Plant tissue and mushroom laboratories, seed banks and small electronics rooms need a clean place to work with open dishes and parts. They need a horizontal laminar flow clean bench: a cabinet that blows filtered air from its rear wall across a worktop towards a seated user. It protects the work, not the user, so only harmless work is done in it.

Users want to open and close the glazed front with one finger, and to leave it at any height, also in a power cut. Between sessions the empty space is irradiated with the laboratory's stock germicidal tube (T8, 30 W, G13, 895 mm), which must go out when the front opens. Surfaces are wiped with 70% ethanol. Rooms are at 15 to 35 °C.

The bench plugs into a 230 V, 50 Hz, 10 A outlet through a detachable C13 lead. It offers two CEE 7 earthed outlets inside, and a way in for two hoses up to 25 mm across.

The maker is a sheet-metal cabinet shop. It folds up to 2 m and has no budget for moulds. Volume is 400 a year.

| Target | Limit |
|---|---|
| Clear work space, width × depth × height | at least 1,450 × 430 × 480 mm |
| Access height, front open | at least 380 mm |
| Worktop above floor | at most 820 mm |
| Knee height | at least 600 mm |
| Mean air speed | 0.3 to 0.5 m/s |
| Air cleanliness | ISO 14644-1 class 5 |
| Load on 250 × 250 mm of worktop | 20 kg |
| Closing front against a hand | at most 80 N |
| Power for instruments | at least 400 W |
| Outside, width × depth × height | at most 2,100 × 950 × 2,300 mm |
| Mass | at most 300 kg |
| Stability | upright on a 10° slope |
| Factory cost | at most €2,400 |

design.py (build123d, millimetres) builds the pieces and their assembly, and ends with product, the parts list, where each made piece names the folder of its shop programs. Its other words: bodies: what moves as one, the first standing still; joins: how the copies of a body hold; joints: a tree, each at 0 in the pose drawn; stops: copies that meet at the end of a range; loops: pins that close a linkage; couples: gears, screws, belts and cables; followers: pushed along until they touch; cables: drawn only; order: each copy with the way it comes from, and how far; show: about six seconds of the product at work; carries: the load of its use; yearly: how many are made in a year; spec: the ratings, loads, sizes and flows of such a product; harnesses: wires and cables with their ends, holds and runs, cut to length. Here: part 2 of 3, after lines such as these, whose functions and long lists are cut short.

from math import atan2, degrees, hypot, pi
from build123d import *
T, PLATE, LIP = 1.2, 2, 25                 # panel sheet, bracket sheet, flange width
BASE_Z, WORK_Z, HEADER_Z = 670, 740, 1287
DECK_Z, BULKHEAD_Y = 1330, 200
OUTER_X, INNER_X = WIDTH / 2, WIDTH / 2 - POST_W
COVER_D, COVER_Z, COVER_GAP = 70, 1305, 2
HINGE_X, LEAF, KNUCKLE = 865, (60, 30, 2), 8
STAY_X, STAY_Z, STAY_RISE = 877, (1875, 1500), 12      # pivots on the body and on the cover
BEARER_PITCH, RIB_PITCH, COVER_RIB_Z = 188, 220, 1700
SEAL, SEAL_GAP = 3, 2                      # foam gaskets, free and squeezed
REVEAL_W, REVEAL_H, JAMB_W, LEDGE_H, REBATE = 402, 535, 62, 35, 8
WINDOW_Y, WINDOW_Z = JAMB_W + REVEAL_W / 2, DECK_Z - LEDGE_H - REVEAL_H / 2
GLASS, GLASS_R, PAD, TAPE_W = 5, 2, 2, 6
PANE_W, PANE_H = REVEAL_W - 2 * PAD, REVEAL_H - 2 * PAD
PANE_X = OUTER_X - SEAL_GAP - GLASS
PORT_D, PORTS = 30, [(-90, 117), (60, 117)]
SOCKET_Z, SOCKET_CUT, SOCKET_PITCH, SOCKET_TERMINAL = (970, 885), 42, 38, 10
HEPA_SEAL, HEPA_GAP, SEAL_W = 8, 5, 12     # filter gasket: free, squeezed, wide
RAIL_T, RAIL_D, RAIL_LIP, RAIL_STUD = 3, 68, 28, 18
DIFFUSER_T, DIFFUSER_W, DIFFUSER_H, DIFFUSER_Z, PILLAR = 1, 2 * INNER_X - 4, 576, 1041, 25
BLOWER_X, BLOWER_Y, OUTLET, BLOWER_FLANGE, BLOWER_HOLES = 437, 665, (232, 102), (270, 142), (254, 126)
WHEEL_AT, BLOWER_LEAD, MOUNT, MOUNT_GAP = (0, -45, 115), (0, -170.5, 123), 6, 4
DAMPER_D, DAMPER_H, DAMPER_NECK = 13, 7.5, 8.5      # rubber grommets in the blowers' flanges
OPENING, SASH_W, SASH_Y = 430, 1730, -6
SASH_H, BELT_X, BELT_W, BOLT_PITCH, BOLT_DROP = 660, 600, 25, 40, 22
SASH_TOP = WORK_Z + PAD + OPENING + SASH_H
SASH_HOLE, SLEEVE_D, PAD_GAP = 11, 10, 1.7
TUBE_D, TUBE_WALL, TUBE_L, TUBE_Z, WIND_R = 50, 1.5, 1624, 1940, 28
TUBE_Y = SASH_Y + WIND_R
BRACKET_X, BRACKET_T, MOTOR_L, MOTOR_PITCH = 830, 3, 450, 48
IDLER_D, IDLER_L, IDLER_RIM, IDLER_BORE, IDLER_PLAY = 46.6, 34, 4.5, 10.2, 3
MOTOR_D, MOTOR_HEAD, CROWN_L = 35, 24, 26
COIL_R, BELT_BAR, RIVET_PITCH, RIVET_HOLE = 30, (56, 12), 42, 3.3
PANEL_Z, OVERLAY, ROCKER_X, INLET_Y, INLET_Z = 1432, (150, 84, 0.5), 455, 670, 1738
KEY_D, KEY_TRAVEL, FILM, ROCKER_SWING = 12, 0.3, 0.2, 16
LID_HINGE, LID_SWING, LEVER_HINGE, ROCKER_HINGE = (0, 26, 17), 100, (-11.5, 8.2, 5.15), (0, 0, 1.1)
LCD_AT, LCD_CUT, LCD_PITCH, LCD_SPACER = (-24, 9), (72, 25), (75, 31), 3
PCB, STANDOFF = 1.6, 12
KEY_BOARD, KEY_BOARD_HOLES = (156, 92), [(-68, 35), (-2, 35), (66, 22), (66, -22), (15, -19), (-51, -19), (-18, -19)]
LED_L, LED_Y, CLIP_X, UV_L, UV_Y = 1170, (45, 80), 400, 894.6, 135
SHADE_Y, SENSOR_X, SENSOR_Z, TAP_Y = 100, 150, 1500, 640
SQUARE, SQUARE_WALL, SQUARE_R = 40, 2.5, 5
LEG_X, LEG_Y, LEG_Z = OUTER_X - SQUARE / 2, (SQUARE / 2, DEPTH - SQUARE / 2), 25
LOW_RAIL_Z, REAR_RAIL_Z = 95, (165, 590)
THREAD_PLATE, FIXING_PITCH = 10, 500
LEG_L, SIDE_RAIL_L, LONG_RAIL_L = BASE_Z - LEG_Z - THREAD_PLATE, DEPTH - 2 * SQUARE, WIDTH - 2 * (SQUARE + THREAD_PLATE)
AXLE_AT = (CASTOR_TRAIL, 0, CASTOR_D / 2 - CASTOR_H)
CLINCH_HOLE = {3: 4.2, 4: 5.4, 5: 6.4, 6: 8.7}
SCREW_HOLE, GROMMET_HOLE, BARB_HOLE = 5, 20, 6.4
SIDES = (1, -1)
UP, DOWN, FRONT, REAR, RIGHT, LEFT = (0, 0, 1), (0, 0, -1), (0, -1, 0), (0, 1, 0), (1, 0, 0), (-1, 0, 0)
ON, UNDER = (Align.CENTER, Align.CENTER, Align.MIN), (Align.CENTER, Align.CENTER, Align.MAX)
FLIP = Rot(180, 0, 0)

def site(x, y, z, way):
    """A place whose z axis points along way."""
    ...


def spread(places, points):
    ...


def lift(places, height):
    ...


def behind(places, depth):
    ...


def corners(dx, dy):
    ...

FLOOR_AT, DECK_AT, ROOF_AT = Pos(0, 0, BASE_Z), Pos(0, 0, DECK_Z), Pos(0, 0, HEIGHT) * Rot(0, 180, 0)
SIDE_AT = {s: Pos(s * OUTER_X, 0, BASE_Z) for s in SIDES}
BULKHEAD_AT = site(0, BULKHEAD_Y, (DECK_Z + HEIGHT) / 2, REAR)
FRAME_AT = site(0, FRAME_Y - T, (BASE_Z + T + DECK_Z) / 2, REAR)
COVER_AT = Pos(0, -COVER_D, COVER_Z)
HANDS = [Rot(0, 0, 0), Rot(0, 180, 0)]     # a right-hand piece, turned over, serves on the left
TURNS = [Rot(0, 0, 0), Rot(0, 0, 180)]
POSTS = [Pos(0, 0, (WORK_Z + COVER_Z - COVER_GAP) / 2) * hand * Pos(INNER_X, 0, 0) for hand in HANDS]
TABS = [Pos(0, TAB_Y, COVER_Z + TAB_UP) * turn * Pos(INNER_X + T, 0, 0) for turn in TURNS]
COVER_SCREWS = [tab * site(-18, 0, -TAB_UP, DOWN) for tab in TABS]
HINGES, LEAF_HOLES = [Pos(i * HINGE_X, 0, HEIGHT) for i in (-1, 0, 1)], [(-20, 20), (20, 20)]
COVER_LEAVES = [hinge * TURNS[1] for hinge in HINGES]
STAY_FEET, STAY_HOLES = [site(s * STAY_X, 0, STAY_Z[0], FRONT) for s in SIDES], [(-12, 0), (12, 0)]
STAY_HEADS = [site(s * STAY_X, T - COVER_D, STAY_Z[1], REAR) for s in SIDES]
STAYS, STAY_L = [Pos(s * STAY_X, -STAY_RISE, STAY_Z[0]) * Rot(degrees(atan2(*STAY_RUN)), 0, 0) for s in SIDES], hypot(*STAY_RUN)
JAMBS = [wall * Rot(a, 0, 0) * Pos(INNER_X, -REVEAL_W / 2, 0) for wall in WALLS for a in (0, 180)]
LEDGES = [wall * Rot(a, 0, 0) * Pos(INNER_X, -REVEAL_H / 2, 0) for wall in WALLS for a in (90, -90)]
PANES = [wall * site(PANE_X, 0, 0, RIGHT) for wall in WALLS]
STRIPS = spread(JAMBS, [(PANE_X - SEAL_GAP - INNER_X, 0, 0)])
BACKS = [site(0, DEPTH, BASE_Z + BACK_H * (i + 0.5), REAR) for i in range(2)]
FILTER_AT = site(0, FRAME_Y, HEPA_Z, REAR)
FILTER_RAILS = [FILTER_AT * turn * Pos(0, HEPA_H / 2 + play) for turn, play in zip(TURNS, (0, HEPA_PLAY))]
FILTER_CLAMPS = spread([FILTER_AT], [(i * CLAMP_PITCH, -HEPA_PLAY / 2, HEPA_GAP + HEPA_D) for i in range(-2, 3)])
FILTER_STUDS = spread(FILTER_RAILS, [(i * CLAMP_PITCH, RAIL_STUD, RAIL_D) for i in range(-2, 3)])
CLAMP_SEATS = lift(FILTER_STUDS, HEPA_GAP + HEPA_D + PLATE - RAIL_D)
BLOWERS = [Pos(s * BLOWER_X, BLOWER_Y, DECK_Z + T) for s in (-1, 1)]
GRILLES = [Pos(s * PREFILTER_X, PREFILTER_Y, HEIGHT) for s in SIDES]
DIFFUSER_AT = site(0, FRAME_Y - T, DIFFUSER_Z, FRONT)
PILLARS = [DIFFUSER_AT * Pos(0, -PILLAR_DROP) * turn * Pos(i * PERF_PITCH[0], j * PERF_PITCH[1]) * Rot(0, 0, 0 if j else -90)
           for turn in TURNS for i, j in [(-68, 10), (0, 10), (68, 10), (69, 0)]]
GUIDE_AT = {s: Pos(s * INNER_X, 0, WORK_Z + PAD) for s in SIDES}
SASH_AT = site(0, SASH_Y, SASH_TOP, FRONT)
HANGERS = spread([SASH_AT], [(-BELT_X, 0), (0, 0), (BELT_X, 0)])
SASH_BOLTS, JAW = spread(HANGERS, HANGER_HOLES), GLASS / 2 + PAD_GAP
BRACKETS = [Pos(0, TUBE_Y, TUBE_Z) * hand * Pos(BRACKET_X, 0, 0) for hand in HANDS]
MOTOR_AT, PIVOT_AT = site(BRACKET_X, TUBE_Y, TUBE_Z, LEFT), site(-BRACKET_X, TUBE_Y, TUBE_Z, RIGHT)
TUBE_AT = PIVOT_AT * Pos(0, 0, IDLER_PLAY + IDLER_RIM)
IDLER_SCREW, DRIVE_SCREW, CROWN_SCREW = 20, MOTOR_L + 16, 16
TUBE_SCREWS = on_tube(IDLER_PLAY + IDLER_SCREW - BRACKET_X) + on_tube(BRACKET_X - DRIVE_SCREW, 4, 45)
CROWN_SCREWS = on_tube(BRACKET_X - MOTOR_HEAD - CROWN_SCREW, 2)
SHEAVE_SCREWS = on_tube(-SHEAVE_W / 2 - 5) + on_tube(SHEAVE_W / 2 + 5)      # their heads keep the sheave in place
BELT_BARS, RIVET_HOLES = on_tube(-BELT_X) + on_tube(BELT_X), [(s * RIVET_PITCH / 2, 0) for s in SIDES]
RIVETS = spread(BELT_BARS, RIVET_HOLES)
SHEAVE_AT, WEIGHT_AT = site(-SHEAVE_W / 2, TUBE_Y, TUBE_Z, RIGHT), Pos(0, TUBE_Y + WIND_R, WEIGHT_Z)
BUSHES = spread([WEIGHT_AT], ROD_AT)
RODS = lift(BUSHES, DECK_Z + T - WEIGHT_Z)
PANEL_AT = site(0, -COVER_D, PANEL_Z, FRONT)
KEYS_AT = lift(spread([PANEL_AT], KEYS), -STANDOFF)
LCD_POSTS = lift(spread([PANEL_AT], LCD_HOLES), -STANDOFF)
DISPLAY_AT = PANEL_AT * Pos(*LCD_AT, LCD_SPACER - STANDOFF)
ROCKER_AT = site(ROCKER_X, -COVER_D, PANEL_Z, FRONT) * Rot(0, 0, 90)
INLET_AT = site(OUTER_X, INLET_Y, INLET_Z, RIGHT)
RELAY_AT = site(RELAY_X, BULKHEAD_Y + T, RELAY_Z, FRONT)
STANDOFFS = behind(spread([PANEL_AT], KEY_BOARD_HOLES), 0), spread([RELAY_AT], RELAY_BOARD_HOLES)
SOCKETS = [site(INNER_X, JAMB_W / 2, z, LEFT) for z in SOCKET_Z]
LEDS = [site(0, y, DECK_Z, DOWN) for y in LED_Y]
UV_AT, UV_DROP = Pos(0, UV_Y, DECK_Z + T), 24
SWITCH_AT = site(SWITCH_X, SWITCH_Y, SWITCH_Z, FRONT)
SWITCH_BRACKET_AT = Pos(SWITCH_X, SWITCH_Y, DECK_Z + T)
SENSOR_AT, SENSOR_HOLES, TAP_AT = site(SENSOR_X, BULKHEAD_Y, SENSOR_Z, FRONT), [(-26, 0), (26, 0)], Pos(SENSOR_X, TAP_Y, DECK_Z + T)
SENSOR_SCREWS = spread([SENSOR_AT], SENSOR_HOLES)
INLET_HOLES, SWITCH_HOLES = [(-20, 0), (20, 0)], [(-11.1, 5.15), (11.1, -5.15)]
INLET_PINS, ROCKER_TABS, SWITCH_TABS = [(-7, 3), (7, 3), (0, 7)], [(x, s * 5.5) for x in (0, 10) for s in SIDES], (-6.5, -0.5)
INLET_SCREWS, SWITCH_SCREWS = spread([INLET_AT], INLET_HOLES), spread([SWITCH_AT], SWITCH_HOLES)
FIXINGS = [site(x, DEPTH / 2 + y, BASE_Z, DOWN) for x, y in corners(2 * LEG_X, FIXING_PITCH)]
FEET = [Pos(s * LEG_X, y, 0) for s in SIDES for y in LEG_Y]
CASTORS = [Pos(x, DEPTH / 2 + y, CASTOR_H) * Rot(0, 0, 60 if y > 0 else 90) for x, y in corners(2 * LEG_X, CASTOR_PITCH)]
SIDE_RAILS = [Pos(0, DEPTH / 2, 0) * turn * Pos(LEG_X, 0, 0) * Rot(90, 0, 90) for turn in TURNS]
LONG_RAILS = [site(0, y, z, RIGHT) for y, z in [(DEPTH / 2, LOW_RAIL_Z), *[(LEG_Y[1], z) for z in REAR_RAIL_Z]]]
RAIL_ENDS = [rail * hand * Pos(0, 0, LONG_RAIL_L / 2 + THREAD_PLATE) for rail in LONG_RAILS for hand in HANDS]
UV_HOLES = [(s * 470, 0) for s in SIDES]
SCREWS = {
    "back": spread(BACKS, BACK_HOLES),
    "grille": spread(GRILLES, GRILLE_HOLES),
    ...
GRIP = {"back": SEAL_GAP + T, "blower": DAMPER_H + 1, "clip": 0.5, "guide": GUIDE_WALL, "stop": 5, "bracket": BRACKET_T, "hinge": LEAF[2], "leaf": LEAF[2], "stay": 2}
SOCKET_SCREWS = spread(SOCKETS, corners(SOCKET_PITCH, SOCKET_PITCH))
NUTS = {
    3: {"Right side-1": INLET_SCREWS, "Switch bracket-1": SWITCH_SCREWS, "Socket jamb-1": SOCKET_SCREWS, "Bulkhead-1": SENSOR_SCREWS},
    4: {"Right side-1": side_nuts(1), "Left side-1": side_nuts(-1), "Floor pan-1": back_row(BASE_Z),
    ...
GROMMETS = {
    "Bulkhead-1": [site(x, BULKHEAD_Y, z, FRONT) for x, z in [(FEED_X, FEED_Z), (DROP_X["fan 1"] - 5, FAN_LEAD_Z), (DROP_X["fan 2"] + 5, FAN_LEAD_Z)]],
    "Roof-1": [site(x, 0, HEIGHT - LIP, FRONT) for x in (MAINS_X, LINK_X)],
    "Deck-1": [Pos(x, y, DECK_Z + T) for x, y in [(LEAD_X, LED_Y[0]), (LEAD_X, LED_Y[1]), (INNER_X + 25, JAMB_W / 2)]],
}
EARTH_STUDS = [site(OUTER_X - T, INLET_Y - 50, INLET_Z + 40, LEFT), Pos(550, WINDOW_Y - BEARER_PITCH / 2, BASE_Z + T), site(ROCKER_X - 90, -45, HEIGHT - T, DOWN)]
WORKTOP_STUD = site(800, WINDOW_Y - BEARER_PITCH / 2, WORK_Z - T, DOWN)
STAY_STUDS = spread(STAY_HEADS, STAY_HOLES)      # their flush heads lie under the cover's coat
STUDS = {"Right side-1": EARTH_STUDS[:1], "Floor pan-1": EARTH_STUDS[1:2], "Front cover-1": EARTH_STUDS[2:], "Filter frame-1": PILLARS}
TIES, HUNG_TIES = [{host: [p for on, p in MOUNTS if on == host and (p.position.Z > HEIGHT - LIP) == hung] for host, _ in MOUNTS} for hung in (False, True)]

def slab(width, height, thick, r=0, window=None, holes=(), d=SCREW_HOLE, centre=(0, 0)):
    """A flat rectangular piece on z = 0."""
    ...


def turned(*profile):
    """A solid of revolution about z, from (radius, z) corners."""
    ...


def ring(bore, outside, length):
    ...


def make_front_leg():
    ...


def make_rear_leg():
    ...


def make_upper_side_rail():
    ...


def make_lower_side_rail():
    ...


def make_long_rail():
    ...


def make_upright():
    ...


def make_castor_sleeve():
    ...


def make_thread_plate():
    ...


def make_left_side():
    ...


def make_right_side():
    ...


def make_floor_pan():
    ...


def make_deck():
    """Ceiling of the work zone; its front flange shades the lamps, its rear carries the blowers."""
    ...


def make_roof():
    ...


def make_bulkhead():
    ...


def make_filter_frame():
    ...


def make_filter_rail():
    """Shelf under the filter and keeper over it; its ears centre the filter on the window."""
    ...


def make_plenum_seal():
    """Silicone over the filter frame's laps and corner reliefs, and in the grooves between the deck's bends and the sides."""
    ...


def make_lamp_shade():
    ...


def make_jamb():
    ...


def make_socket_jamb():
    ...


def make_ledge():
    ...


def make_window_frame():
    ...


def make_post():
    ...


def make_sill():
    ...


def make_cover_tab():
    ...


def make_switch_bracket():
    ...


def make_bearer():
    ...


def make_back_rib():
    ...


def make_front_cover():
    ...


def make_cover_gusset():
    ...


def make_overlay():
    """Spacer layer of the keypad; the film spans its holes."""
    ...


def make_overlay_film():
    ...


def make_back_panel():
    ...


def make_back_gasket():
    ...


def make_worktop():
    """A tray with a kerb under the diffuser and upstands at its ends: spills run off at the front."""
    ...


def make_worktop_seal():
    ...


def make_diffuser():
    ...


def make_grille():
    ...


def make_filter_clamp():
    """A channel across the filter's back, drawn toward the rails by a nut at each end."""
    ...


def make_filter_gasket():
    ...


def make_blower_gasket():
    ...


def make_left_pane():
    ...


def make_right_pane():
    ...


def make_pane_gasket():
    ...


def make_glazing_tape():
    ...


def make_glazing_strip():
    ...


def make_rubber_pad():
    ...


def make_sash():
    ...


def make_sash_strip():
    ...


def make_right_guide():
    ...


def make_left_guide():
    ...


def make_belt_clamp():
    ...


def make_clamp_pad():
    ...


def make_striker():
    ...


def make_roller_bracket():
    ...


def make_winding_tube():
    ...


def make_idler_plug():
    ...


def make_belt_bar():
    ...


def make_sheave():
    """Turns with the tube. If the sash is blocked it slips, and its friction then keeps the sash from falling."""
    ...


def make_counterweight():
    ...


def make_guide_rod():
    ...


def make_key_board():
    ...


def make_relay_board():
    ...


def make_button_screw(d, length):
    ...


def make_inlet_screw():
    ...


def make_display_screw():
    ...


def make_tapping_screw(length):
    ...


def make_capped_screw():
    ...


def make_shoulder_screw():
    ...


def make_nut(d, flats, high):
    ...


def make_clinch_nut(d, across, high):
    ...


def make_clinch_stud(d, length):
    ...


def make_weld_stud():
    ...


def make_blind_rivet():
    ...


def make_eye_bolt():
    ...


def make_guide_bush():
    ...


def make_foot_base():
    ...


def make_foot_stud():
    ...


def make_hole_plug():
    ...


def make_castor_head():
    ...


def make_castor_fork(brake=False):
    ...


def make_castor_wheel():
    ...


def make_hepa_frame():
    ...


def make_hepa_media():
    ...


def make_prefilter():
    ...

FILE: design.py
def make_blower_housing():
    with BuildPart() as housing:
        add(slab(*BLOWER_FLANGE, 1.5, 3, holes=corners(*BLOWER_HOLES), d=DAMPER_NECK))
        for wall, mode in ((0, Mode.ADD), (1, Mode.SUBTRACT)):
            with BuildSketch(Plane.YZ):
                with Locations((WHEEL_AT[1], WHEEL_AT[2] + 8)):
                    Circle(OUTLET[1] / 2 - WHEEL_AT[1] - wall)
                Rectangle(OUTLET[1] - 2 * wall, WHEEL_AT[2] + 8, align=(Align.CENTER, Align.MIN))
            extrude(amount=OUTLET[0] / 2 - wall, both=True, mode=mode)
        with Locations(site(*WHEEL_AT, RIGHT)):
            Cylinder(62, OUTLET[0], mode=Mode.SUBTRACT)      # inlets
            Cylinder(6, OUTLET[0])
            with Locations(*[(0, 0, s * OUTLET[0] / 2) for s in SIDES]):
                Box(140, 16, 4)
        with Locations(site(*BLOWER_LEAD, FRONT)):      # terminal box with the capacitor
            Box(80, 50, 30, align=UNDER)
    return housing.part


def make_blower_wheel():
    with BuildPart() as wheel:
        with BuildSketch():
            with PolarLocations(66, 24):
                Rectangle(13, 1, rotation=-30)
        extrude(amount=105, both=True)
        Cylinder(73, 2)
        Cylinder(42, 90)      # external rotor
        with Locations((0, 0, -107), (0, 0, 105)):
            add(ring(118, 146, 2))
        Hole(6.05)
    return wheel.part


def make_blower_damper():
    r, neck, top = DAMPER_D / 2, DAMPER_NECK / 2, MOUNT_GAP + 1.5
    return turned((3, 0), (r, 0), (r, MOUNT_GAP), (neck, MOUNT_GAP), (neck, top), (r - 1, top), (r - 1, DAMPER_H), (3, DAMPER_H))


def make_blower_spacer():
    return turned((2.15, 0), (3, 0), (3, DAMPER_H), (6, DAMPER_H), (6, DAMPER_H + 1), (2.15, DAMPER_H + 1))


def make_pressure_sensor():
    with BuildPart() as sensor:      # its high port passes the bulkhead; its low port is open to the room
        add(slab(62, 36, 3, 3, holes=SENSOR_HOLES, d=3.4))
        Box(40, 36, 20, align=ON)
        with Locations((0, 0, -14)):
            Cylinder(2.4, 42, align=ON)
        with Locations((0, 0, -14), (0, 0, 28)):
            Cylinder(1.25, 28, mode=Mode.SUBTRACT)
    return sensor.part


def make_pressure_tap():
    with BuildPart() as tap:
        add(turned((1.25, -4.5), (2.5, -4.5), (2.5, 4), (2, 4), (2, 14), (2.4, 14), (1.9, 18), (1.25, 18)))
        add(make_nut(5, 8, 4))
    return tap.part


def make_hinge_leaf(fixed):
    length, width, t = LEAF
    with BuildPart() as leaf:
        add(slab(length, width - 5, t, 2, holes=LEAF_HOLES, centre=(0, (width + 5) / 2)))
        for x in (-length / 3, length / 3) if fixed else (0,):
            with Locations((x, KNUCKLE / 2)):
                Box(length / 3 - 0.2, KNUCKLE, t, align=ON)
            with Locations(site(x, 0, KNUCKLE / 2, RIGHT)):
                Cylinder(KNUCKLE / 2, length / 3 - 0.2)
        with Locations(site(0, 0, KNUCKLE / 2, RIGHT)):
            if fixed:
                Cylinder(1.9, length / 2)
            else:
                Hole(1.95)
    return leaf.part


def make_stay_bracket():
    with BuildPart() as bracket:
        add(slab(36, 16, 2, 2, holes=STAY_HOLES))
        with GridLocations(9.7, 0, 2, 1):
            Box(1.5, 12, STAY_RISE + 6, align=ON)
        with Locations(site(0, 0, STAY_RISE, RIGHT)):
            Cylinder(2.5, 10)
    return bracket.part


def stay_arm(section, bore=None):
    """One half of a telescopic stay, from its eye along z."""
    with BuildPart() as arm:
        Box(*section, 340, align=ON)
        with Locations(site(0, 0, 0, RIGHT)):
            Cylinder(8, 8)
            Hole(2.55)
        if bore:
            with Locations((0, 0, 15)):
                Box(*bore, 340, align=ON, mode=Mode.SUBTRACT)
    return arm.part


def make_stay_sleeve():
    return stay_arm((7, 15), (4.2, 12.2))


def make_stay_bar():
    return stay_arm((4, 12))


def make_sash_motor():
    with BuildPart() as motor:
        add(turned((0, 0), (30, 0), (30, MOTOR_HEAD - 0.3), (MOTOR_D / 2, MOTOR_HEAD - 0.3), (MOTOR_D / 2, MOTOR_L), (6, MOTOR_L), (6, MOTOR_L + 20), (0, MOTOR_L + 20)))
        with GridLocations(0, MOTOR_PITCH, 1, 2):
            Cylinder(2, 12, align=ON, mode=Mode.SUBTRACT)
    return motor.part


def make_drive_wheel():
    with BuildPart() as wheel:
        Cylinder(IDLER_D / 2, 30)
        Hole(6.05)
        with Locations((0, IDLER_D / 2)):      # its groove passes the rivets
            Box(8, 11, 30, mode=Mode.SUBTRACT)
        with PolarLocations(10, 4, start_angle=45):
            Cylinder(3.2 / 2, TUBE_D, rotation=(0, 90, 0), align=ON, mode=Mode.SUBTRACT)
    return wheel.part


def make_crown():
    with BuildPart() as crown:      # the tube turns it, and it counts the turns for the motor's limit switches
        add(ring(MOTOR_D + 0.1, IDLER_D, CROWN_L))
        add(ring(MOTOR_D + 0.1, TUBE_D, IDLER_RIM))
        with Locations(*[site(0, s * (MOTOR_D / 2 - 1), CROWN_SCREW, (0, s, 0)) for s in SIDES]):
            Cylinder(3.2 / 2, TUBE_D, align=ON, mode=Mode.SUBTRACT)
    return crown.part


def make_belt():
    with BuildPart() as belt:
        Cylinder(COIL_R, BELT_W)
        Hole(TUBE_D / 2)
        with Locations((0, (TUBE_D + T) / 2)):      # the eye round the belt bar
            Box(BELT_BAR[1], T, BELT_W, mode=Mode.SUBTRACT)
    return belt.part


def make_sash_stop():
    return turned((2.2, 0), (10, 0), (10, 10), (9, 12), (4.5, 12), (4.5, 5), (2.2, 5))


def make_port_plug():
    r = PORT_D / 2
    return turned((0, -2), (r + 1, -2), (r + 2.5, 0), (r, 0), (r, GLASS), (r + 2.5, GLASS), (r + 1, GLASS + 2), (0, GLASS + 2))


def make_grommet():
    r = GROMMET_HOLE / 2
    return turned((7.5, -T - 2), (r, -T - 2), (r + 1.2, -T), (r, -T), (r, 0), (12.5, 0), (12.5, 2), (7.5, 2))


def make_tie_mount(barb=False):
    r = BARB_HOLE / 2
    with BuildPart() as mount:
        Box(20, 20, 1.5, align=ON)
        Box(9, 5, 5, align=ON)
        with Locations((0, 0, 2.5)):
            Box(5.5, 5, 2, mode=Mode.SUBTRACT)
        if barb:
            add(turned((r - 1, 0), (r - 1, -6), (r - 0.4, -6), (r + 0.4, -T), (r, -T), (r, 0)))
            with PolarLocations(0, 2, angular_range=180):
                Box(2 * BARB_HOLE, 1.5, 6, align=UNDER, mode=Mode.SUBTRACT)
    return mount.part


def make_led_batten():
    with BuildPart() as batten:
        Box(LED_L, 22, 34, align=ON)
        fillet(batten.edges().filter_by(Axis.X).group_by(Axis.Z)[-1], 10)
        with Locations((0, -11, 9), (0, 11, 9)):      # grooves for the clips
            Box(LED_L, 2, 2, mode=Mode.SUBTRACT)
    return batten.part


def make_lamp_clip():
    with BuildPart() as clip:
        with BuildSketch(Plane.YZ):
            Polygon((0, 0), (11.5, 0), (11.5, 13), (11, 13), (10.3, 11), (11, 11), (11, 0.5), (0, 0.5), align=None)
            mirror(about=Plane.YZ)
        extrude(amount=6, both=True)
        Hole(2.2)
    return clip.part


def make_uv_fitting():
    with BuildPart() as fitting:
        add(slab(960, 40, T, holes=UV_HOLES))
        Box(920, 40, 32, align=ON)
        for s in SIDES:      # G13 holders: the pins enter by the slot and lock after a quarter turn
            with BuildSketch(Plane(site(s * (UV_L / 2 + 0.3), 0, -UV_DROP, (s, 0, 0)))):
                Circle(14)
                Rectangle(28, UV_DROP, align=(Align.CENTER, Align.MIN))
            extrude(amount=11)
            with BuildSketch(Plane(site(s * (UV_L / 2 + 0.3), 0, -UV_DROP, (s, 0, 0)))):
                Circle(7.55)
                Rectangle(3, 15, align=(Align.CENTER, Align.MAX))
            extrude(amount=8, mode=Mode.SUBTRACT)
    return fitting.part


def make_uv_tube():
    with BuildPart() as tube:      # T8 with G13 caps
        Cylinder(13, UV_L)
        with GridLocations(12.7, 0, 2, 1):
            Cylinder(1.2, UV_L + 14)
    return tube.part


def make_inlet():
    with BuildPart() as inlet:      # IEC 60320 C14
        with BuildSketch():
            Polygon((25, -4), (25, 4), (15, 18), (-15, 18), (-25, 4), (-25, -4), (-15, -18), (15, -18), align=None)
        extrude(amount=3)
        Box(27.1, 31.6, 24, align=UNDER)
        with BuildSketch(Plane.XY.offset(3)):
            Polygon((-12.3, -3.3), (12.3, -3.3), (12.3, 8.3), (7.3, 13.3), (-7.3, 13.3), (-12.3, 8.3), align=None)
        extrude(amount=-16.5, mode=Mode.SUBTRACT)
        with Locations(*[(x, y, -14) for x, y in INLET_PINS]):
            Box(2, 4, 15.5, align=ON)
            Box(0.8, 6.3, 18, align=UNDER)
        with Locations(*[(x, y, -1.5) for x, y in INLET_PINS[:2]]):      # the earth pin leads by 3
            Box(2, 4, 3, align=ON, mode=Mode.SUBTRACT)
        with Locations((0, -10, 3)):      # fuse drawer
            Box(24, 8, 2, mode=Mode.SUBTRACT)
        with Locations(*[(x, y, 3) for x, y in INLET_HOLES]):
            CounterSinkHole(1.7, 3.36, counter_sink_angle=90)
    return inlet.part


def make_rocker_housing():
    with BuildPart() as housing:
        add(slab(32, 25, 2.2, 1))
        Box(29.9, 21.9, 17, align=UNDER)
        with BuildSketch(Plane.XZ):      # snap wedges
            Polygon((14.9, -0.8), (14.9, -11), (15.65, -3.4), align=None)
            mirror(about=Plane.YZ)
        extrude(amount=5, both=True)
        Box(27.9, 20.5, 11.4, mode=Mode.SUBTRACT)
        with Locations(site(*ROCKER_HINGE, REAR)):
            Cylinder(0.65, 21.4, mode=Mode.SUBTRACT)
        with Locations(*[(x, y, -17) for x, y in ROCKER_TABS]):
            Box(0.8, 6.3, 9, align=UNDER)
    return housing.part


def make_rocker():
    with BuildPart() as rocker:
        with BuildSketch(Plane.XZ):
            Circle(13.8)
            Polygon((0, 1.4), (-14, 3.4), (-14, -2), (14, -2), (14, 3.4), align=None, mode=Mode.INTERSECT)
        extrude(amount=10.1, both=True)
        Cylinder(0.6, 21.3, rotation=(90, 0, 0))
    return rocker.part


def make_socket():
    well = 39 / 2
    with BuildPart() as socket:      # CEE 7/3: well 39 across and 17.5 deep, pins 19 long and 19 apart
        add(slab(50, 50, 4, 4, holes=corners(SOCKET_PITCH, SOCKET_PITCH), d=3.6))
        Hole(well)
        add(turned((0, -4), (20.5, -4), (20.5, 0), (22, 0), (22, 15), (well, 15), (well, -2.5), (0, -2.5)))
        with Locations((0, 0, -4)):      # terminal block, which passes the cut-out with its wires on
            Box(34, 2 * SOCKET_TERMINAL, 19, align=UNDER)
        with Locations((0, 0, -2.5)), PolarLocations(18.5, 4):      # earth clips and guide ribs
            Box(4, 3.5, 16, align=ON)
        with GridLocations(19, 0, 2, 1):
            Cylinder(2.6, 22, align=UNDER, mode=Mode.SUBTRACT)
        with Locations((-8, 25, 3), (8, 25, 3)):
            Box(3, 8, 17, align=ON)
        with Locations(site(*LID_HINGE, RIGHT)):
            Cylinder(1, 16)
    return socket.part


def make_socket_lid():
    with BuildPart() as lid:
        with BuildSketch(Plane.XY.offset(15)):
            Circle(21.5)
            with Locations((0, -3)):
                Rectangle(12.6, 56)
        extrude(amount=2.5)
        with Locations(site(*LID_HINGE, RIGHT)):
            Cylinder(2.5, 12.6)
            Hole(1.05)
    return lid.part


def make_uv_switch():
    with BuildPart() as body:      # V3 microswitch
        add(slab(27.8, 15.9, 10.3, 1, holes=SWITCH_HOLES, d=3.1))
        with Locations((-11.5, 8.1, 1.2), (-11.5, 8.1, 9.1)):
            Box(3, 2, 2.4)
        with Locations(LEVER_HINGE):
            Cylinder(0.8, 8.3, mode=Mode.SUBTRACT)
        with Locations(*[(17.4, y, 5.15) for y in SWITCH_TABS]):      # common and normally open tabs
            Box(9, 0.5, 4.8)
    return body.part


def make_uv_switch_lever():
    with BuildPart() as lever:
        Cylinder(0.7, 8.1)
        with Locations((25, 0.65, 0)):
            Box(50, 0.5, 4.4)
    return lever.part


def make_key_switch():
    with BuildPart() as body:
        Box(12, 12, 3.5, align=ON)
        with Locations((0, 0, 1)):
            Cylinder(3.45, 3, align=ON, mode=Mode.SUBTRACT)
    return body.part


def make_key_cap():
    r, low = KEY_D / 2, 1 + KEY_TRAVEL
    return turned((0, low), (3.4, low), (3.4, 6), (r, 6), (r, STANDOFF), (r - 0.5, STANDOFF + OVERLAY[2]), (0, STANDOFF + OVERLAY[2]))


def make_display():
    with BuildPart() as display:
        add(slab(80, 36, PCB, holes=corners(*LCD_PITCH), d=2.5))
        Box(71.3, 24.3, 9.2, align=ON)
        with Locations((-13, 15.5, 0)):      # 16-way pin header
            Box(40.6, 2.5, LCD_SPACER, align=UNDER)
    return display.part


# ---------------------------------------------------------------- assembly

def copies(piece, places):
    return [place * piece for place in places]


def every(table):
    return [place for places in table.values() for place in places]


SCREWS_AT = {**{use: lift(places, GRIP.get(use, T)) for use, places in SCREWS.items()},
             "motor": behind(spread([MOTOR_AT], [(0, s * MOTOR_PITCH / 2) for s in SIDES]), BRACKET_T), "rod": behind(RODS, T)}
LOCKED_AT = {use: SCREWS_AT.pop(use) for use in ("blower", "motor", "bracket", "stop", "rod")}
BONDS = SCREWS_AT["back"][-2:]      # toothed washers under these screws earth the upper back panel
SCREWS_AT["back"][-2:] = lift(BONDS, 0.5)
STAND_BOLTS = lift(RAIL_ENDS, SQUARE_WALL)
BOARD_SCREWS = lift(STANDOFFS[0] + STANDOFFS[1], STANDOFF + PCB)

if __name__ == "__main__":
    assembly = Compound(children=[
        *copies(make_front_leg(), lift(FEET[::2], BASE_Z - LEG_L / 2)),  # Front leg
        *copies(make_rear_leg(), [leg * turn for leg, turn in zip(lift(FEET[1::2], BASE_Z - LEG_L / 2), TURNS)]),  # Rear leg
        *copies(make_upper_side_rail(), [Pos(0, 0, BASE_Z - SQUARE / 2) * rail for rail in SIDE_RAILS]),  # Upper side rail
        *copies(make_lower_side_rail(), [Pos(0, 0, LOW_RAIL_Z) * rail for rail in SIDE_RAILS]),  # Lower side rail
        *copies(make_long_rail(), LONG_RAILS),  # Long rail
        Pos(0, LEG_Y[1], sum(REAR_RAIL_Z) / 2) * make_upright(),  # Upright-1
        *copies(make_thread_plate(), lift(FEET, LEG_Z) + behind(RAIL_ENDS, 0)),  # Thread plate
        *copies(make_button_screw(10, 20), STAND_BOLTS),  # Stand bolt
        *copies(make_hole_plug(), lift(RAIL_ENDS, SQUARE)),  # Hole plug
        *copies(make_foot_base(), FEET),  # Foot base
        *copies(make_foot_stud(), FEET),  # Foot stud
        *copies(make_nut(10, 16, 5), lift(FEET, LEG_Z - 5)),  # Foot lock nut
        *copies(make_castor_sleeve(), CASTORS),  # Castor sleeve
        *copies(make_castor_head(), CASTORS),  # Castor head
        *copies(make_castor_fork(), CASTORS[1::2]),  # Castor fork
        *copies(make_castor_fork(brake=True), CASTORS[::2]),  # Braked castor fork
        *copies(make_castor_wheel(), [c * site(*AXLE_AT, REAR) for c in CASTORS]),  # Castor wheel
        *copies(make_nut(12, 18, 14.4), lift(CASTORS, SQUARE)),  # Castor nut
        *copies(ring(6.4, 12, 1.6), lift(FIXINGS, SQUARE_WALL) + CLAMP_SEATS),  # Washer M6
        *copies(make_button_screw(6, 12), lift(FIXINGS, SQUARE_WALL + 1.6)),  # Cabinet bolt
        FLOOR_AT * make_floor_pan(),  # Floor pan-1
        SIDE_AT[1] * make_right_side(),  # Right side-1
        SIDE_AT[-1] * make_left_side(),  # Left side-1
        DECK_AT * make_deck(),  # Deck-1
        ROOF_AT * make_roof(),  # Roof-1
        BULKHEAD_AT * make_bulkhead(),  # Bulkhead-1
        FRAME_AT * make_filter_frame(),  # Filter frame-1
        *copies(make_filter_rail(), FILTER_RAILS),  # Filter rail
        FRAME_AT * make_plenum_seal(),  # Plenum seal-1
        Pos(0, SHADE_Y, DECK_Z) * make_lamp_shade(),  # Lamp shade-1
        JAMBS[0] * make_socket_jamb(),  # Socket jamb-1
        *copies(make_jamb(), JAMBS[1:]),  # Jamb
        *copies(make_ledge(), LEDGES),  # Ledge
        *copies(make_window_frame(), lift(PANES, OUTER_X - PANE_X)),  # Window frame
        FLOOR_AT * make_sill(),  # Sill-1
        *copies(make_post(), POSTS),  # Post
        *copies(make_cover_tab(), TABS),  # Cover tab
        SWITCH_BRACKET_AT * make_switch_bracket(),  # Switch bracket-1
        *copies(make_bearer(), [Pos(0, WINDOW_Y + i * BEARER_PITCH, BASE_Z + T) for i in (-1, 0, 1)]),  # Bearer
        *copies(make_clinch_nut(3, 6.3, 1.5), behind(every(NUTS[3]), T)),  # Clinch nut M3
        *copies(make_clinch_nut(4, 7.9, 2), behind(every(NUTS[4]), T)),  # Clinch nut M4
        behind([TAP_AT], T)[0] * make_clinch_nut(5, 8.7, 2),  # Clinch nut M5-1
        *copies(make_clinch_nut(6, 11, 4), behind(every(NUTS[6]), T)),  # Clinch nut M6
        *copies(make_button_screw(4, 8), every(SCREWS_AT)),  # Screw M4
        *copies(make_button_screw(4, 12), every(LOCKED_AT)),  # Screw M4 with thread lock
        *copies(make_clinch_stud(4, 12), lift(every(STUDS), -T)),  # Clinch stud M4
        *copies(make_clinch_stud(4, 12), lift(STAY_STUDS, -T)),  # Stay stud
        *copies(make_clinch_stud(6, 25), lift(FILTER_STUDS, -RAIL_T)),  # Clinch stud M6
        WORKTOP_STUD * make_weld_stud(),  # Weld stud-1
        *copies(make_nut(4, 7, 5), lift(EARTH_STUDS + [WORKTOP_STUD], 2)),  # Earth nut
        Pos(0, WINDOW_Y, WORK_Z) * make_worktop(),  # Worktop-1
        Pos(0, WINDOW_Y, WORK_Z) * make_worktop_seal(),  # Worktop seal-1
        PANES[0] * make_right_pane(),  # Right pane-1
        PANES[1] * make_left_pane(),  # Left pane-1
        *copies(make_pane_gasket(), lift(PANES, GLASS + SEAL_GAP - SEAL)),  # Pane gasket
        *copies(make_glazing_tape(), [strip * site(0, REBATE - TAPE_W / 2, 0, RIGHT) for strip in STRIPS]),  # Glazing tape
        *copies(make_rubber_pad(), [p * site(s * 120, -REVEAL_H / 2, 1, REAR) for p in PANES for s in SIDES]),  # Setting block
        *copies(make_glazing_strip(), STRIPS),  # Glazing strip
        *copies(make_port_plug(), spread(PANES[:1], PORTS)),  # Port plug
        FILTER_AT * Pos(0, 0, -T / 2) * make_filter_gasket(),  # Filter gasket-1
        FILTER_AT * Pos(0, 0, HEPA_GAP) * make_hepa_frame(),  # HEPA filter frame-1
        FILTER_AT * Pos(0, 0, HEPA_GAP + 10) * make_hepa_media(),  # HEPA filter media-1
        *copies(make_filter_clamp(), FILTER_CLAMPS),  # Filter clamp
        *copies(make_nut(6, 10, 7), lift(CLAMP_SEATS, 1.6)),  # Lock nut M6
        *copies(ring(4, 14, PILLAR), PILLARS),  # Diffuser pillar
        DIFFUSER_AT * Pos(0, 0, PILLAR) * make_diffuser(),  # Diffuser-1
        *copies(make_capped_screw(), lift(PILLARS, PILLAR + DIFFUSER_T)),  # Capped screw
        *copies(make_blower_gasket(), BLOWERS),  # Blower gasket
        *copies(make_blower_damper(), SCREWS["blower"]),  # Blower damper
        *copies(make_blower_spacer(), SCREWS["blower"]),  # Blower spacer
        *copies(make_blower_housing(), lift(BLOWERS, MOUNT_GAP)),  # Blower
        *copies(make_blower_wheel(), [b * site(*WHEEL_AT, RIGHT) for b in lift(BLOWERS, MOUNT_GAP)]),  # Blower wheel
        SENSOR_AT * make_pressure_sensor(),  # Pressure sensor-1
        TAP_AT * make_pressure_tap(),  # Pressure tap-1
        *copies(make_prefilter(), GRILLES),  # Prefilter
        *copies(make_grille(), GRILLES),  # Grille
        *copies(make_back_gasket(), lift(BACKS, (SEAL_GAP - SEAL) / 2)),  # Back gasket
        *copies(make_back_panel(), lift(BACKS, SEAL_GAP)),  # Back panel
        *copies(make_back_rib(), behind(spread(BACKS, [(0, s * RIB_PITCH / 2) for s in SIDES]), -SEAL_GAP)),  # Back rib
        *copies(ring(4.3, 8, 0.5), BONDS),  # Toothed washer
        *copies(make_rubber_pad(), [Pos(s * (INNER_X + 18), SASH_Y, WORK_Z) for s in SIDES]),  # Sash buffer
        GUIDE_AT[1] * make_right_guide(),  # Right guide-1
        GUIDE_AT[-1] * make_left_guide(),  # Left guide-1
        SASH_AT * Pos(0, -SASH_H / 2, -GLASS / 2) * make_sash(),  # Sash-1
        Pos(0, SASH_Y, SASH_TOP - SASH_H - PAD) * make_sash_strip(),  # Sash strip-1
        *copies(make_clamp_pad(), lift(HANGERS, GLASS / 2) + lift(HANGERS, -GLASS / 2 - PAD)),  # Clamp pad
        *copies(make_belt_clamp(), lift(HANGERS, JAW) + lift(HANGERS, -JAW - PLATE)),  # Belt clamp
        HANGERS[0] * Pos(0, 0, -JAW - PLATE) * HANDS[1] * make_striker(),  # Striker-1
        *copies(ring(6.2, SLEEVE_D, GLASS), lift(SASH_BOLTS, -GLASS / 2)),  # Glass sleeve
        *copies(make_button_screw(6, 25), lift(SASH_BOLTS, JAW + PLATE)),  # Clamp bolt
        *copies(make_nut(6, 10, 7), behind(SASH_BOLTS[:2], JAW + 2 * PLATE) + behind(SASH_BOLTS[2:], JAW + PLATE)),  # Lock nut M6
        *copies(make_sash_stop(), SCREWS["stop"]),  # Sash stop
        *copies(make_roller_bracket(), BRACKETS),  # Roller bracket
        TUBE_AT * make_winding_tube(),  # Winding tube-1
        PIVOT_AT * Pos(0, 0, IDLER_PLAY) * make_idler_plug(),  # Idler plug-1
        PIVOT_AT * make_shoulder_screw(),  # Idler screw-1
        PIVOT_AT * Pos(0, 0, -BRACKET_T) * FLIP * make_nut(8, 13, 9.2),  # Idler nut-1
        MOTOR_AT * make_sash_motor(),  # Sash motor-1
        MOTOR_AT * Pos(0, 0, DRIVE_SCREW) * make_drive_wheel(),  # Drive wheel-1
        MOTOR_AT * Pos(0, 0, MOTOR_HEAD) * make_crown(),  # Crown-1
        *copies(make_belt(), [site(x, TUBE_Y, TUBE_Z, RIGHT) for x in (-BELT_X, BELT_X)]),  # Lifting belt
        *copies(make_tapping_screw(13), TUBE_SCREWS),  # Tube screw
        *copies(make_tapping_screw(6.5), CROWN_SCREWS + SHEAVE_SCREWS),  # Short tube screw
        *copies(make_belt_bar(), BELT_BARS),  # Belt bar
        *copies(make_blind_rivet(), lift(RIVETS, T)),  # Blind rivet
        SHEAVE_AT * make_sheave(),  # Sheave-1
        WEIGHT_AT * make_counterweight(),  # Counterweight-1
        WEIGHT_AT * make_eye_bolt(),  # Eye bolt-1
        *copies(make_guide_bush(), BUSHES),  # Guide bush
        *copies(make_guide_rod(), RODS),  # Guide rod
        SWITCH_AT * make_uv_switch(),  # UV switch-1
        SWITCH_AT * Pos(LEVER_HINGE) * Rot(0, 0, 7) * make_uv_switch_lever(),  # UV switch lever-1
        *copies(make_button_screw(3, 16), lift(SWITCH_SCREWS, 10.3)),  # Switch screw
        *copies(make_lamp_clip(), SCREWS["clip"]),  # Lamp clip
        *copies(make_led_batten(), lift(LEDS, 3)),  # LED lamp
        UV_AT * make_uv_fitting(),  # UV fitting-1
        UV_AT * site(0, 0, -UV_DROP, RIGHT) * make_uv_tube(),  # UV tube-1
        *copies(make_socket(), SOCKETS),  # Socket
        *copies(make_socket_lid(), SOCKETS),  # Socket lid
        INLET_AT * make_inlet(),  # Mains inlet-1
        *copies(make_inlet_screw(), lift(INLET_SCREWS, 3)),  # Inlet screw
        ROCKER_AT * make_rocker_housing(),  # Main switch-1
        ROCKER_AT * Pos(ROCKER_HINGE) * Rot(0, -ROCKER_SWING / 2, 0) * make_rocker(),  # Main switch rocker-1
        COVER_AT * make_front_cover(),  # Front cover-1
        site(0, T - COVER_D, COVER_RIB_Z, REAR) * make_back_rib(),  # Cover rib-1
        *copies(make_cover_gusset(), spread(HINGES, [(0, T - COVER_D, -T)])),  # Cover gusset
        *copies(make_hinge_leaf(fixed=True), HINGES),  # Hinge fixed leaf
        *copies(make_hinge_leaf(fixed=False), COVER_LEAVES),  # Hinge moving leaf
        *copies(make_stay_bracket(), STAY_FEET),  # Stay foot
        *copies(make_stay_sleeve(), STAYS),  # Stay sleeve
        *copies(make_stay_bar(), behind(STAYS, -STAY_L)),  # Stay bar
        *copies(make_stay_bracket(), STAY_HEADS),  # Stay head
        *copies(make_nut(4, 7, 5), lift(STAY_STUDS, 2)),  # Stay nut
        *copies(make_button_screw(4, 12), COVER_SCREWS),  # Cover screw
        PANEL_AT * make_overlay(),  # Overlay-1
        PANEL_AT * Pos(0, 0, OVERLAY[2]) * make_overlay_film(),  # Overlay film-1
        *copies(ring(3, CLINCH_HOLE[3], STANDOFF), STANDOFFS[0] + STANDOFFS[1]),  # Standoff
        *copies(make_button_screw(3, 8), BOARD_SCREWS + lift(SOCKET_SCREWS, 4) + lift(SENSOR_SCREWS, 3)),  # Screw M3
        PANEL_AT * Pos(0, 0, -STANDOFF - PCB) * make_key_board(),  # Key board-1
        RELAY_AT * Pos(0, 0, STANDOFF) * make_relay_board(),  # Relay board-1
        *copies(make_key_switch(), KEYS_AT),  # Key switch
        *copies(make_key_cap(), KEYS_AT),  # Key cap
        DISPLAY_AT * make_display(),  # Display-1
        *copies(ring(2.2, 4, LCD_SPACER), LCD_POSTS),  # Display spacer
        *copies(make_display_screw(), lift(LCD_POSTS, LCD_SPACER + PCB)),  # Display screw
        *copies(make_nut(2, 4, 1.6), behind(LCD_POSTS, PCB)),  # Display nut
        *copies(make_grommet(), every(GROMMETS)),  # Grommet
        *copies(make_tie_mount(), every(TIES)),  # Tie mount
        *copies(make_tie_mount(barb=True), every(HUNG_TIES)),  # Push-in tie mount
    ])


# ---------------------------------------------------------------- product

def made(folder, material="steel DC01", finish="#ececec paint", **more):
    return {"folder": folder, "material": material, "finish": finish, **more}


def bought(name, material, finish, grams, **more):
    return {"bought": name, "material": material, "finish": finish, "grams": grams, **more}


def thread(male, d, pitch, start, end, x=0, y=0):
    return {"male": male, "d": d, "pitch": pitch, "from": [x, y, start], "to": [x, y, end]}


def names(piece, first, last):
    return [f"{piece}-{n}" for n in range(first, last + 1)]


def numbered(piece, table):
    """(key, copy, place) for each place of a table, in the order of the assembly."""
    rows = [(key, place) for key, places in table.items() for place in places]
    return [(key, f"{piece}-{n}", place) for n, (key, place) in enumerate(rows, 1)]


def point(place, *local):
    return [round(v, 2) for v in (place * Pos(*local)).position]


def axis(place, local=UP):
    return [round(v, 4) for v in (place * Pos(local)).position - place.position]


def put(what, way=None, travel=60):
    step = {"put": [what] if isinstance(what, str) else what}
    return {**step, "from": way, "travel": travel} if way else step

def reach_in(what, way, travel=20, drop=0):
    """A step through the open front."""
    return {**put(what), "path": [[travel * v for v in way], *([[0, 0, -drop]] if drop else []), [0, -650, 0]]}


def group(name, *steps):
    return {"group": name, "steps": list(steps)}


def fit(rows, key, travel=16):
    """Steps that put in the fasteners of one key, each along its own axis."""
    ways = {}
    for _, copy, place in (row for row in rows if row[0] == key):
        ways.setdefault(tuple(axis(place)), []).append(copy)
    return [put(batch, way, travel) for way, batch in ways.items()]


def with_nuts(copy, *more):
    return group(copy, put(copy), *fit(NUT_ROWS, copy, 6), *fit(STUD_ROWS, copy), *more)


def joint(name, kind, place, at, way, span=None, on="frame", **more):
    return {"name": name, "type": kind, "on": on, "moves": name, "at": point(place, *at), "axis": axis(place, way), **({"range": span} if span else {}), **more}


NUT_ROWS = [row for m in NUTS for row in numbered(f"Clinch nut M{m}", {copy: behind(places, T) for copy, places in NUTS[m].items()})]
SCREW_ROWS = numbered("Screw M4", SCREWS_AT) + numbered("Screw M4 with thread lock", LOCKED_AT)
STUD_ROWS = numbered("Clinch stud M4", {copy: behind(places, T) for copy, places in STUDS.items()})
GROMMET_ROWS, STUCK_ROWS, HUNG_ROWS = numbered("Grommet", GROMMETS), numbered("Tie mount", TIES), numbered("Push-in tie mount", HUNG_TIES)
TIE_ROWS = STUCK_ROWS + HUNG_ROWS
TUBE_ROWS = numbered("Tube screw", {"plugs": TUBE_SCREWS}) + numbered("Short tube screw", {"plugs": CROWN_SCREWS, "sheave": SHEAVE_SCREWS})
KEY_POSTS, ALL_POSTS, CLAMPS = len(KEY_BOARD_HOLES), len(BOARD_SCREWS), len(FILTER_STUDS)
SASH_NUTS = names("Lock nut M6", CLAMPS + 1, CLAMPS + 6)
FORKS = ["Braked castor fork-1", "Castor fork-1", "Braked castor fork-2", "Castor fork-2"]
SIDE_NAMES = {1: "Right side-1", 2: "Left side-1"}
PANE_NAMES = {1: "Right pane-1", 2: "Left pane-1"}
OUTWARD, INWARD = {1: RIGHT, 2: LEFT}, {1: LEFT, 2: RIGHT}
WIND_RATIO, WORK_LOAD, UNSCREWED = WIND_R * pi / 180, 230, 11 * 360
TUBE_STEEL = "mild steel S235"
CASTOR = "heavy-duty swivel castor 52 x 26, stem M12 x 58, 150 kg"
FOOT = "levelling foot M10 x 45 with hexagon 14, base 36, 150 kg"
HEPA = "mini-pleat HEPA filter H14, 1740 x 560 x 69, with foam gasket, 120 Pa at 1500 m3/h"
BLOWER = "double-inlet centrifugal blower 146, 230 V 190 W with thermal cut-out, 750 m3/h at 280 Pa"
MOTOR = "tubular motor 35, 230 V 120 W, 10 Nm, 17 rpm, with brake, limit switches and adapters for a 50 mm tube"
SOCKET = "panel socket outlet CEE 7/3 with sprung lid, IP54, flange 50 x 50, 16 A 250 V"
ROCKER = "snap-in mains rocker switch, 2-pole, 16 A 250 V, 32 x 25, 5 N"
MICROSWITCH = "interlock microswitch V3 with long lever 50, normally open, 5 A 250 V"
KEY = "tactile switch 12 x 12 with round cap, 12.5 high, through-hole, 2.6 N"
HINGE = "butt hinge 60 x 60 x 2, stainless, two plain holes a leaf"
STAY = "self-locking telescopic lid stay with brackets, 370 to 520 long, lift to release, 400 N"
STAY_PARTS = {"Stay foot": 14, "Stay sleeve": 150, "Stay bar": 135, "Stay head": 14}

PIECES = {
    **{name: made(name.lower().replace(" ", "_"), TUBE_STEEL) for name in ("Front leg", "Rear leg", "Upper side rail", "Lower side rail", "Long rail", "Upright", "Castor sleeve")},
    **{name: made(name.lower().replace(" ", "_")) for name in (
        "Floor pan", "Right side", "Left side", "Deck", "Roof", "Bulkhead", "Filter frame", "Filter rail", "Socket jamb", "Jamb", "Ledge", "Window frame", "Sill",
        "Post", "Cover tab", "Switch bracket", "Bearer", "Glazing strip", "Grille", "Back panel", "Back rib", "Front cover", "Cover gusset", "Lamp shade")},
    **{name: made(name.lower().replace(" ", "_"), finish="zinc steel") for name in ("Filter clamp", "Belt clamp", "Striker", "Roller bracket")},
    **{name: bought(f"toughened UV-blocking safety glass EN 12150, {w} x {h} x {GLASS}, edges ground{holes}", "soda-lime glass", "clear", round(w * h * GLASS / 400))
       for name, w, h, holes in [("Sash", SASH_W, SASH_H, ", 6 holes"), ("Left pane", PANE_W, PANE_H, ""), ("Right pane", PANE_W, PANE_H, ", 2 holes")]},
    **{name: bought(f"self-adhesive EPDM foam tape {size}, cut from the roll", "foam", "light grey", grams)
       for name, size, grams in [("Pane gasket", "6 x 3, 1.9 m", 5), ("Glazing tape", "6 x 3, 0.53 m", 1.5), ("Back gasket", "21 x 3, 4.9 m", 45)]},
    **{name: bought(f"neutral-cure silicone sealant, {grams} g, gunned", "silicone", "light grey", grams) for name, grams in [("Plenum seal", 135), ("Worktop seal", 115)]},
    "Blower gasket": made("blower_gasket", "foam", "light grey"),
    "Sash strip": bought("self-adhesive EPDM foam tape 5 x 2, black, 1.7 m, cut from the roll", "foam", "black", 2.6),
    **{name: made(name.lower().replace(" ", "_"), "FR4", "green") for name in ("Key board", "Relay board")},
    "Thread plate": made("thread_plate", TUBE_STEEL, threads=[thread(False, 10, 1.5, THREAD_PLATE, 0)]),
    "Cover rib": made("back_rib"),
    "Worktop": made("worktop", "stainless steel 304", "stainless steel"),
    "Diffuser": made("diffuser", "stainless steel 304", "stainless steel"),
    "Clamp pad": made("clamp_pad", "rubber EPDM", "black rubber"),
    "Setting block": made("rubber_pad", "rubber EPDM", "light grey rubber"),
    "Sash buffer": made("rubber_pad", "rubber EPDM", "grey rubber"),
    "Right guide": made("right_guide", "PVC", "light grey plastic"),
    "Left guide": made("left_guide", "PVC", "light grey plastic"),
    "Winding tube": made("winding_tube", "aluminium 6063-T6", "aluminium"),
    "Idler plug": made("idler_plug", "acetal (POM)", "white plastic"),
    "Overlay": made("overlay", "PET", "#66717f plastic"),
    "Overlay film": made("overlay_film", "PET", "clear", flexible=True),
    "Belt bar": made("belt_bar", "stainless steel 304", "stainless steel"),
    "Sheave": made("sheave", "acetal (POM)", "white plastic"),
    "Counterweight": made("counterweight", TUBE_STEEL, "zinc steel", threads=[thread(False, 10, 1.5, 0, -22)]),
    "Guide rod": made("guide_rod", "stainless steel 304", "stainless steel", threads=[thread(False, 4, 0.7, 0, 13)]),
    **{name: {"bought": f"ISO7380 {size}", "finish": "stainless steel"} for name, size in {
        "Stand bolt": "M10x20", "Cabinet bolt": "M6x12", "Clamp bolt": "M6x25", "Screw M4": "M4x8", "Screw M4 with thread lock": "M4x12",
        "Screw M3": "M3x8", "Switch screw": "M3x16", "Cover screw": "M4x12"}.items()},
    "Inlet screw": {"bought": "ISO10642 M3x10"}, "Display screw": {"bought": "ISO4762 M2x10"},
    "Tube screw": {"bought": "TAPPING 4.2x13"}, "Short tube screw": {"bought": "TAPPING 4.2x6.5"},
    "Foot lock nut": {"bought": "ISO4035 M10"}, "Castor nut": {"bought": "ISO7040 M12"}, "Idler nut": {"bought": "ISO7040 M8"},
    "Lock nut M6": {"bought": "ISO7040 M6"}, "Earth nut": {"bought": "ISO10511 M4"}, "Stay nut": {"bought": "ISO10511 M4"}, "Display nut": {"bought": "ISO4032 M2"},
    "Washer M6": {"bought": "ISO7089 M6"}, "Standoff": {"bought": "STANDOFF M3x12"},
    **{f"Clinch nut M{m}": {"bought": f"CLINCH M{m}"} for m in NUTS},
    "Clinch stud M4": {"bought": "STUD M4x12"}, "Clinch stud M6": {"bought": "STUD M6x25"}, "Stay stud": {"bought": "STUD M4x12", "finish": "#ececec paint"},
    "Idler screw": bought("shoulder screw 10 x 40, M8, ISO 7379, 12.9", "alloy steel 42CrMo4", "blackened steel", 38, threads=[thread(True, 8, 1.25, 0, -13)]),
    "Diffuser pillar": bought("round standoff 14 x 25, tapped M4 through, aluminium", "aluminium 6061-T6", "aluminium", 10, threads=[thread(False, 4, 0.7, PILLAR, 0)]),
    "Capped screw": bought("thumb screw M4 x 10, stainless, white plastic cap 18", "stainless steel 304", "white plastic", 3, threads=[thread(True, 4, 0.7, 0, -10)]),
    "Glass sleeve": bought("round spacer M6 x 5, bore 6.2, outside 10, nylon", "PA6", "white plastic", 0.3),
    "Blower spacer": bought("flanged spacer sleeve M4 x 7.5, bore 4.3, outside 6, flange 12, steel", "zinc steel", "zinc steel", 1.6),
    "Blower damper": bought("anti-vibration grommet 13 x 7.5 for an 8.5 mm hole, 1.5 mm panel, 40 Shore A", "rubber", "black rubber", 0.8),
    "Weld stud": bought("weld stud M4 x 12, ISO 13918 PT, stainless A2", "stainless steel 304", "stainless steel", 1, threads=[thread(True, 4, 0.7, 2, 12)]),
    "Toothed washer": bought("serrated lock washer DIN 6798 A, M4", "stainless spring steel 301", "stainless steel", 0.1),
    "Blind rivet": bought("blind rivet ISO 15983, 3.2 x 6, stainless A2, dome head", "stainless steel 304", "stainless steel", 0.6, set=True),
    "Eye bolt": bought("eye bolt DIN580 M10, 230 kg, steel C15E, zinc-plated", "forged steel C15E", "zinc steel", 93, threads=[thread(True, 10, 1.5, -17, 0)]),
    "Guide bush": bought("flanged plain bush 10 x 12 x 7, flange 18, plastic", "filled pa6 with solid lubricant", "dark grey plastic", 0.56),
    "Pressure sensor": bought("differential air pressure sensor 0 to 500 Pa, 5 V, output 0.5 to 4.5 V, JST XH 3, 4 mm barbs", "PBT", "black plastic", 30),
    "Pressure tap": bought("hose barb fitting M5, hose 4 mm, straight, brass", "brass", "brass", 3.4, threads=[thread(True, 5, 0.8, 0, -4.5)]),
    **{f"Hinge {leaf} leaf": bought(HINGE, "stainless steel 304", "stainless steel", 35) for leaf in ("fixed", "moving")},
    **{name: bought(STAY, "zinc steel", "zinc steel", grams) for name, grams in STAY_PARTS.items()},
    "Display spacer": bought("round spacer M2 x 3, bore 2.2, outside 4, nylon", "PA6", "white plastic", 0.03),
    "Hole plug": bought("snap-in hole plug for a 19 mm hole, 2.5 mm panel", "LDPE", "#ececec plastic", 0.8, flexible=True),
    "Foot base": bought(FOOT, "PA6", "black plastic", 8),
    "Foot stud": bought(FOOT, "zinc steel", "zinc steel", 32, threads=[thread(True, 10, 1.5, 9.5, 55)]),
    "Castor head": bought(CASTOR, "zinc steel", "zinc steel", 90, threads=[thread(True, 12, 1.75, 0, 58)]),
    "Castor fork": bought(CASTOR, "zinc steel", "zinc steel", 70),
    "Braked castor fork": bought(CASTOR, "zinc steel", "blackened steel", 100),
    "Castor wheel": bought(CASTOR, "PA6", "black plastic", 55),
    "HEPA filter frame": bought(HEPA, "aluminium 6063-T6", "aluminium", 4500),
    "HEPA filter media": bought(HEPA, "glass fibre paper", "white", 3400),
    "Filter gasket": bought(HEPA, "foam", "light grey", 60),
    "Prefilter": bought("washable polyester foam prefilter pad G3, 620 x 360 x 15", "foam", "white", 120),
    "Blower": bought(BLOWER, "galvanised steel DX51D", "zinc steel", 2000),
    "Blower wheel": bought(BLOWER, "galvanised steel DX51D", "zinc steel", 2400),
    "Sash motor": bought(MOTOR, "steel", "grey paint", 1400, threads=[thread(False, 4, 0.7, 0, 12, y=s * MOTOR_PITCH / 2) for s in SIDES]),
    "Drive wheel": bought(MOTOR, "PA6-GF30", "black plastic", 40), "Crown": bought(MOTOR, "PA6-GF30", "black plastic", 25),
    "Lifting belt": bought("polyester webbing 25 x 1, 1000 long, with a sewn eye at each end, 3 kN", "fabric", "black", 22),
    "Sash stop": bought("rubber bumper 20 x 12 with steel washer, screw hole M4", "rubber", "black rubber", 5),
    "Port plug": bought("blind grommet for a 30 mm hole, 5 mm panel, silicone", "silicone", "white", 8),
    "Grommet": bought("rubber grommet for a 20 mm hole, 20 x 15, 1.2 mm panel", "rubber", "black rubber", 2),
    "Tie mount": bought("self-adhesive cable tie mount 20 x 20", "PA6", "white plastic", 1),
    "Push-in tie mount": bought("push-in cable tie mount 20 x 20 for a 6.4 mm hole", "PA6", "white plastic", 1, flexible=True),
    "Lamp clip": bought("spring clip for a T5 batten", "stainless spring steel 301", "stainless steel", 2, flexible=True),
    "LED lamp": bought("LED batten T5, 1170 long, 230 V 16 W, class II, with lead", "PC", "white, lit", 180),
    "UV fitting": bought("batten fitting for a T8 tube, 230 V 30 W, G13 holders and electronic ballast, with lead", "steel", "white paint", 700),
    "UV tube": bought("germicidal UV lamp T8, G13, 30 W, 253.7 nm", "quartz glass", "clear", 140),
    "Socket": bought(SOCKET, "PA6", "#2a62b8 plastic", 45), "Socket lid": bought(SOCKET, "PA6", "#2a62b8 plastic", 6),
    "Mains inlet": bought("IEC appliance inlet C14, 10 A, with fuse, screwed, 6.3 mm tabs", "PA6", "black plastic", 18),
    "Main switch": bought(ROCKER, "PA66", "black plastic", 12), "Main switch rocker": bought(ROCKER, "PA66", "black plastic", 4),
    "UV switch": bought(MICROSWITCH, "PBT", "black plastic", 6), "UV switch lever": bought(MICROSWITCH, "stainless steel 304", "stainless steel", 0.6),
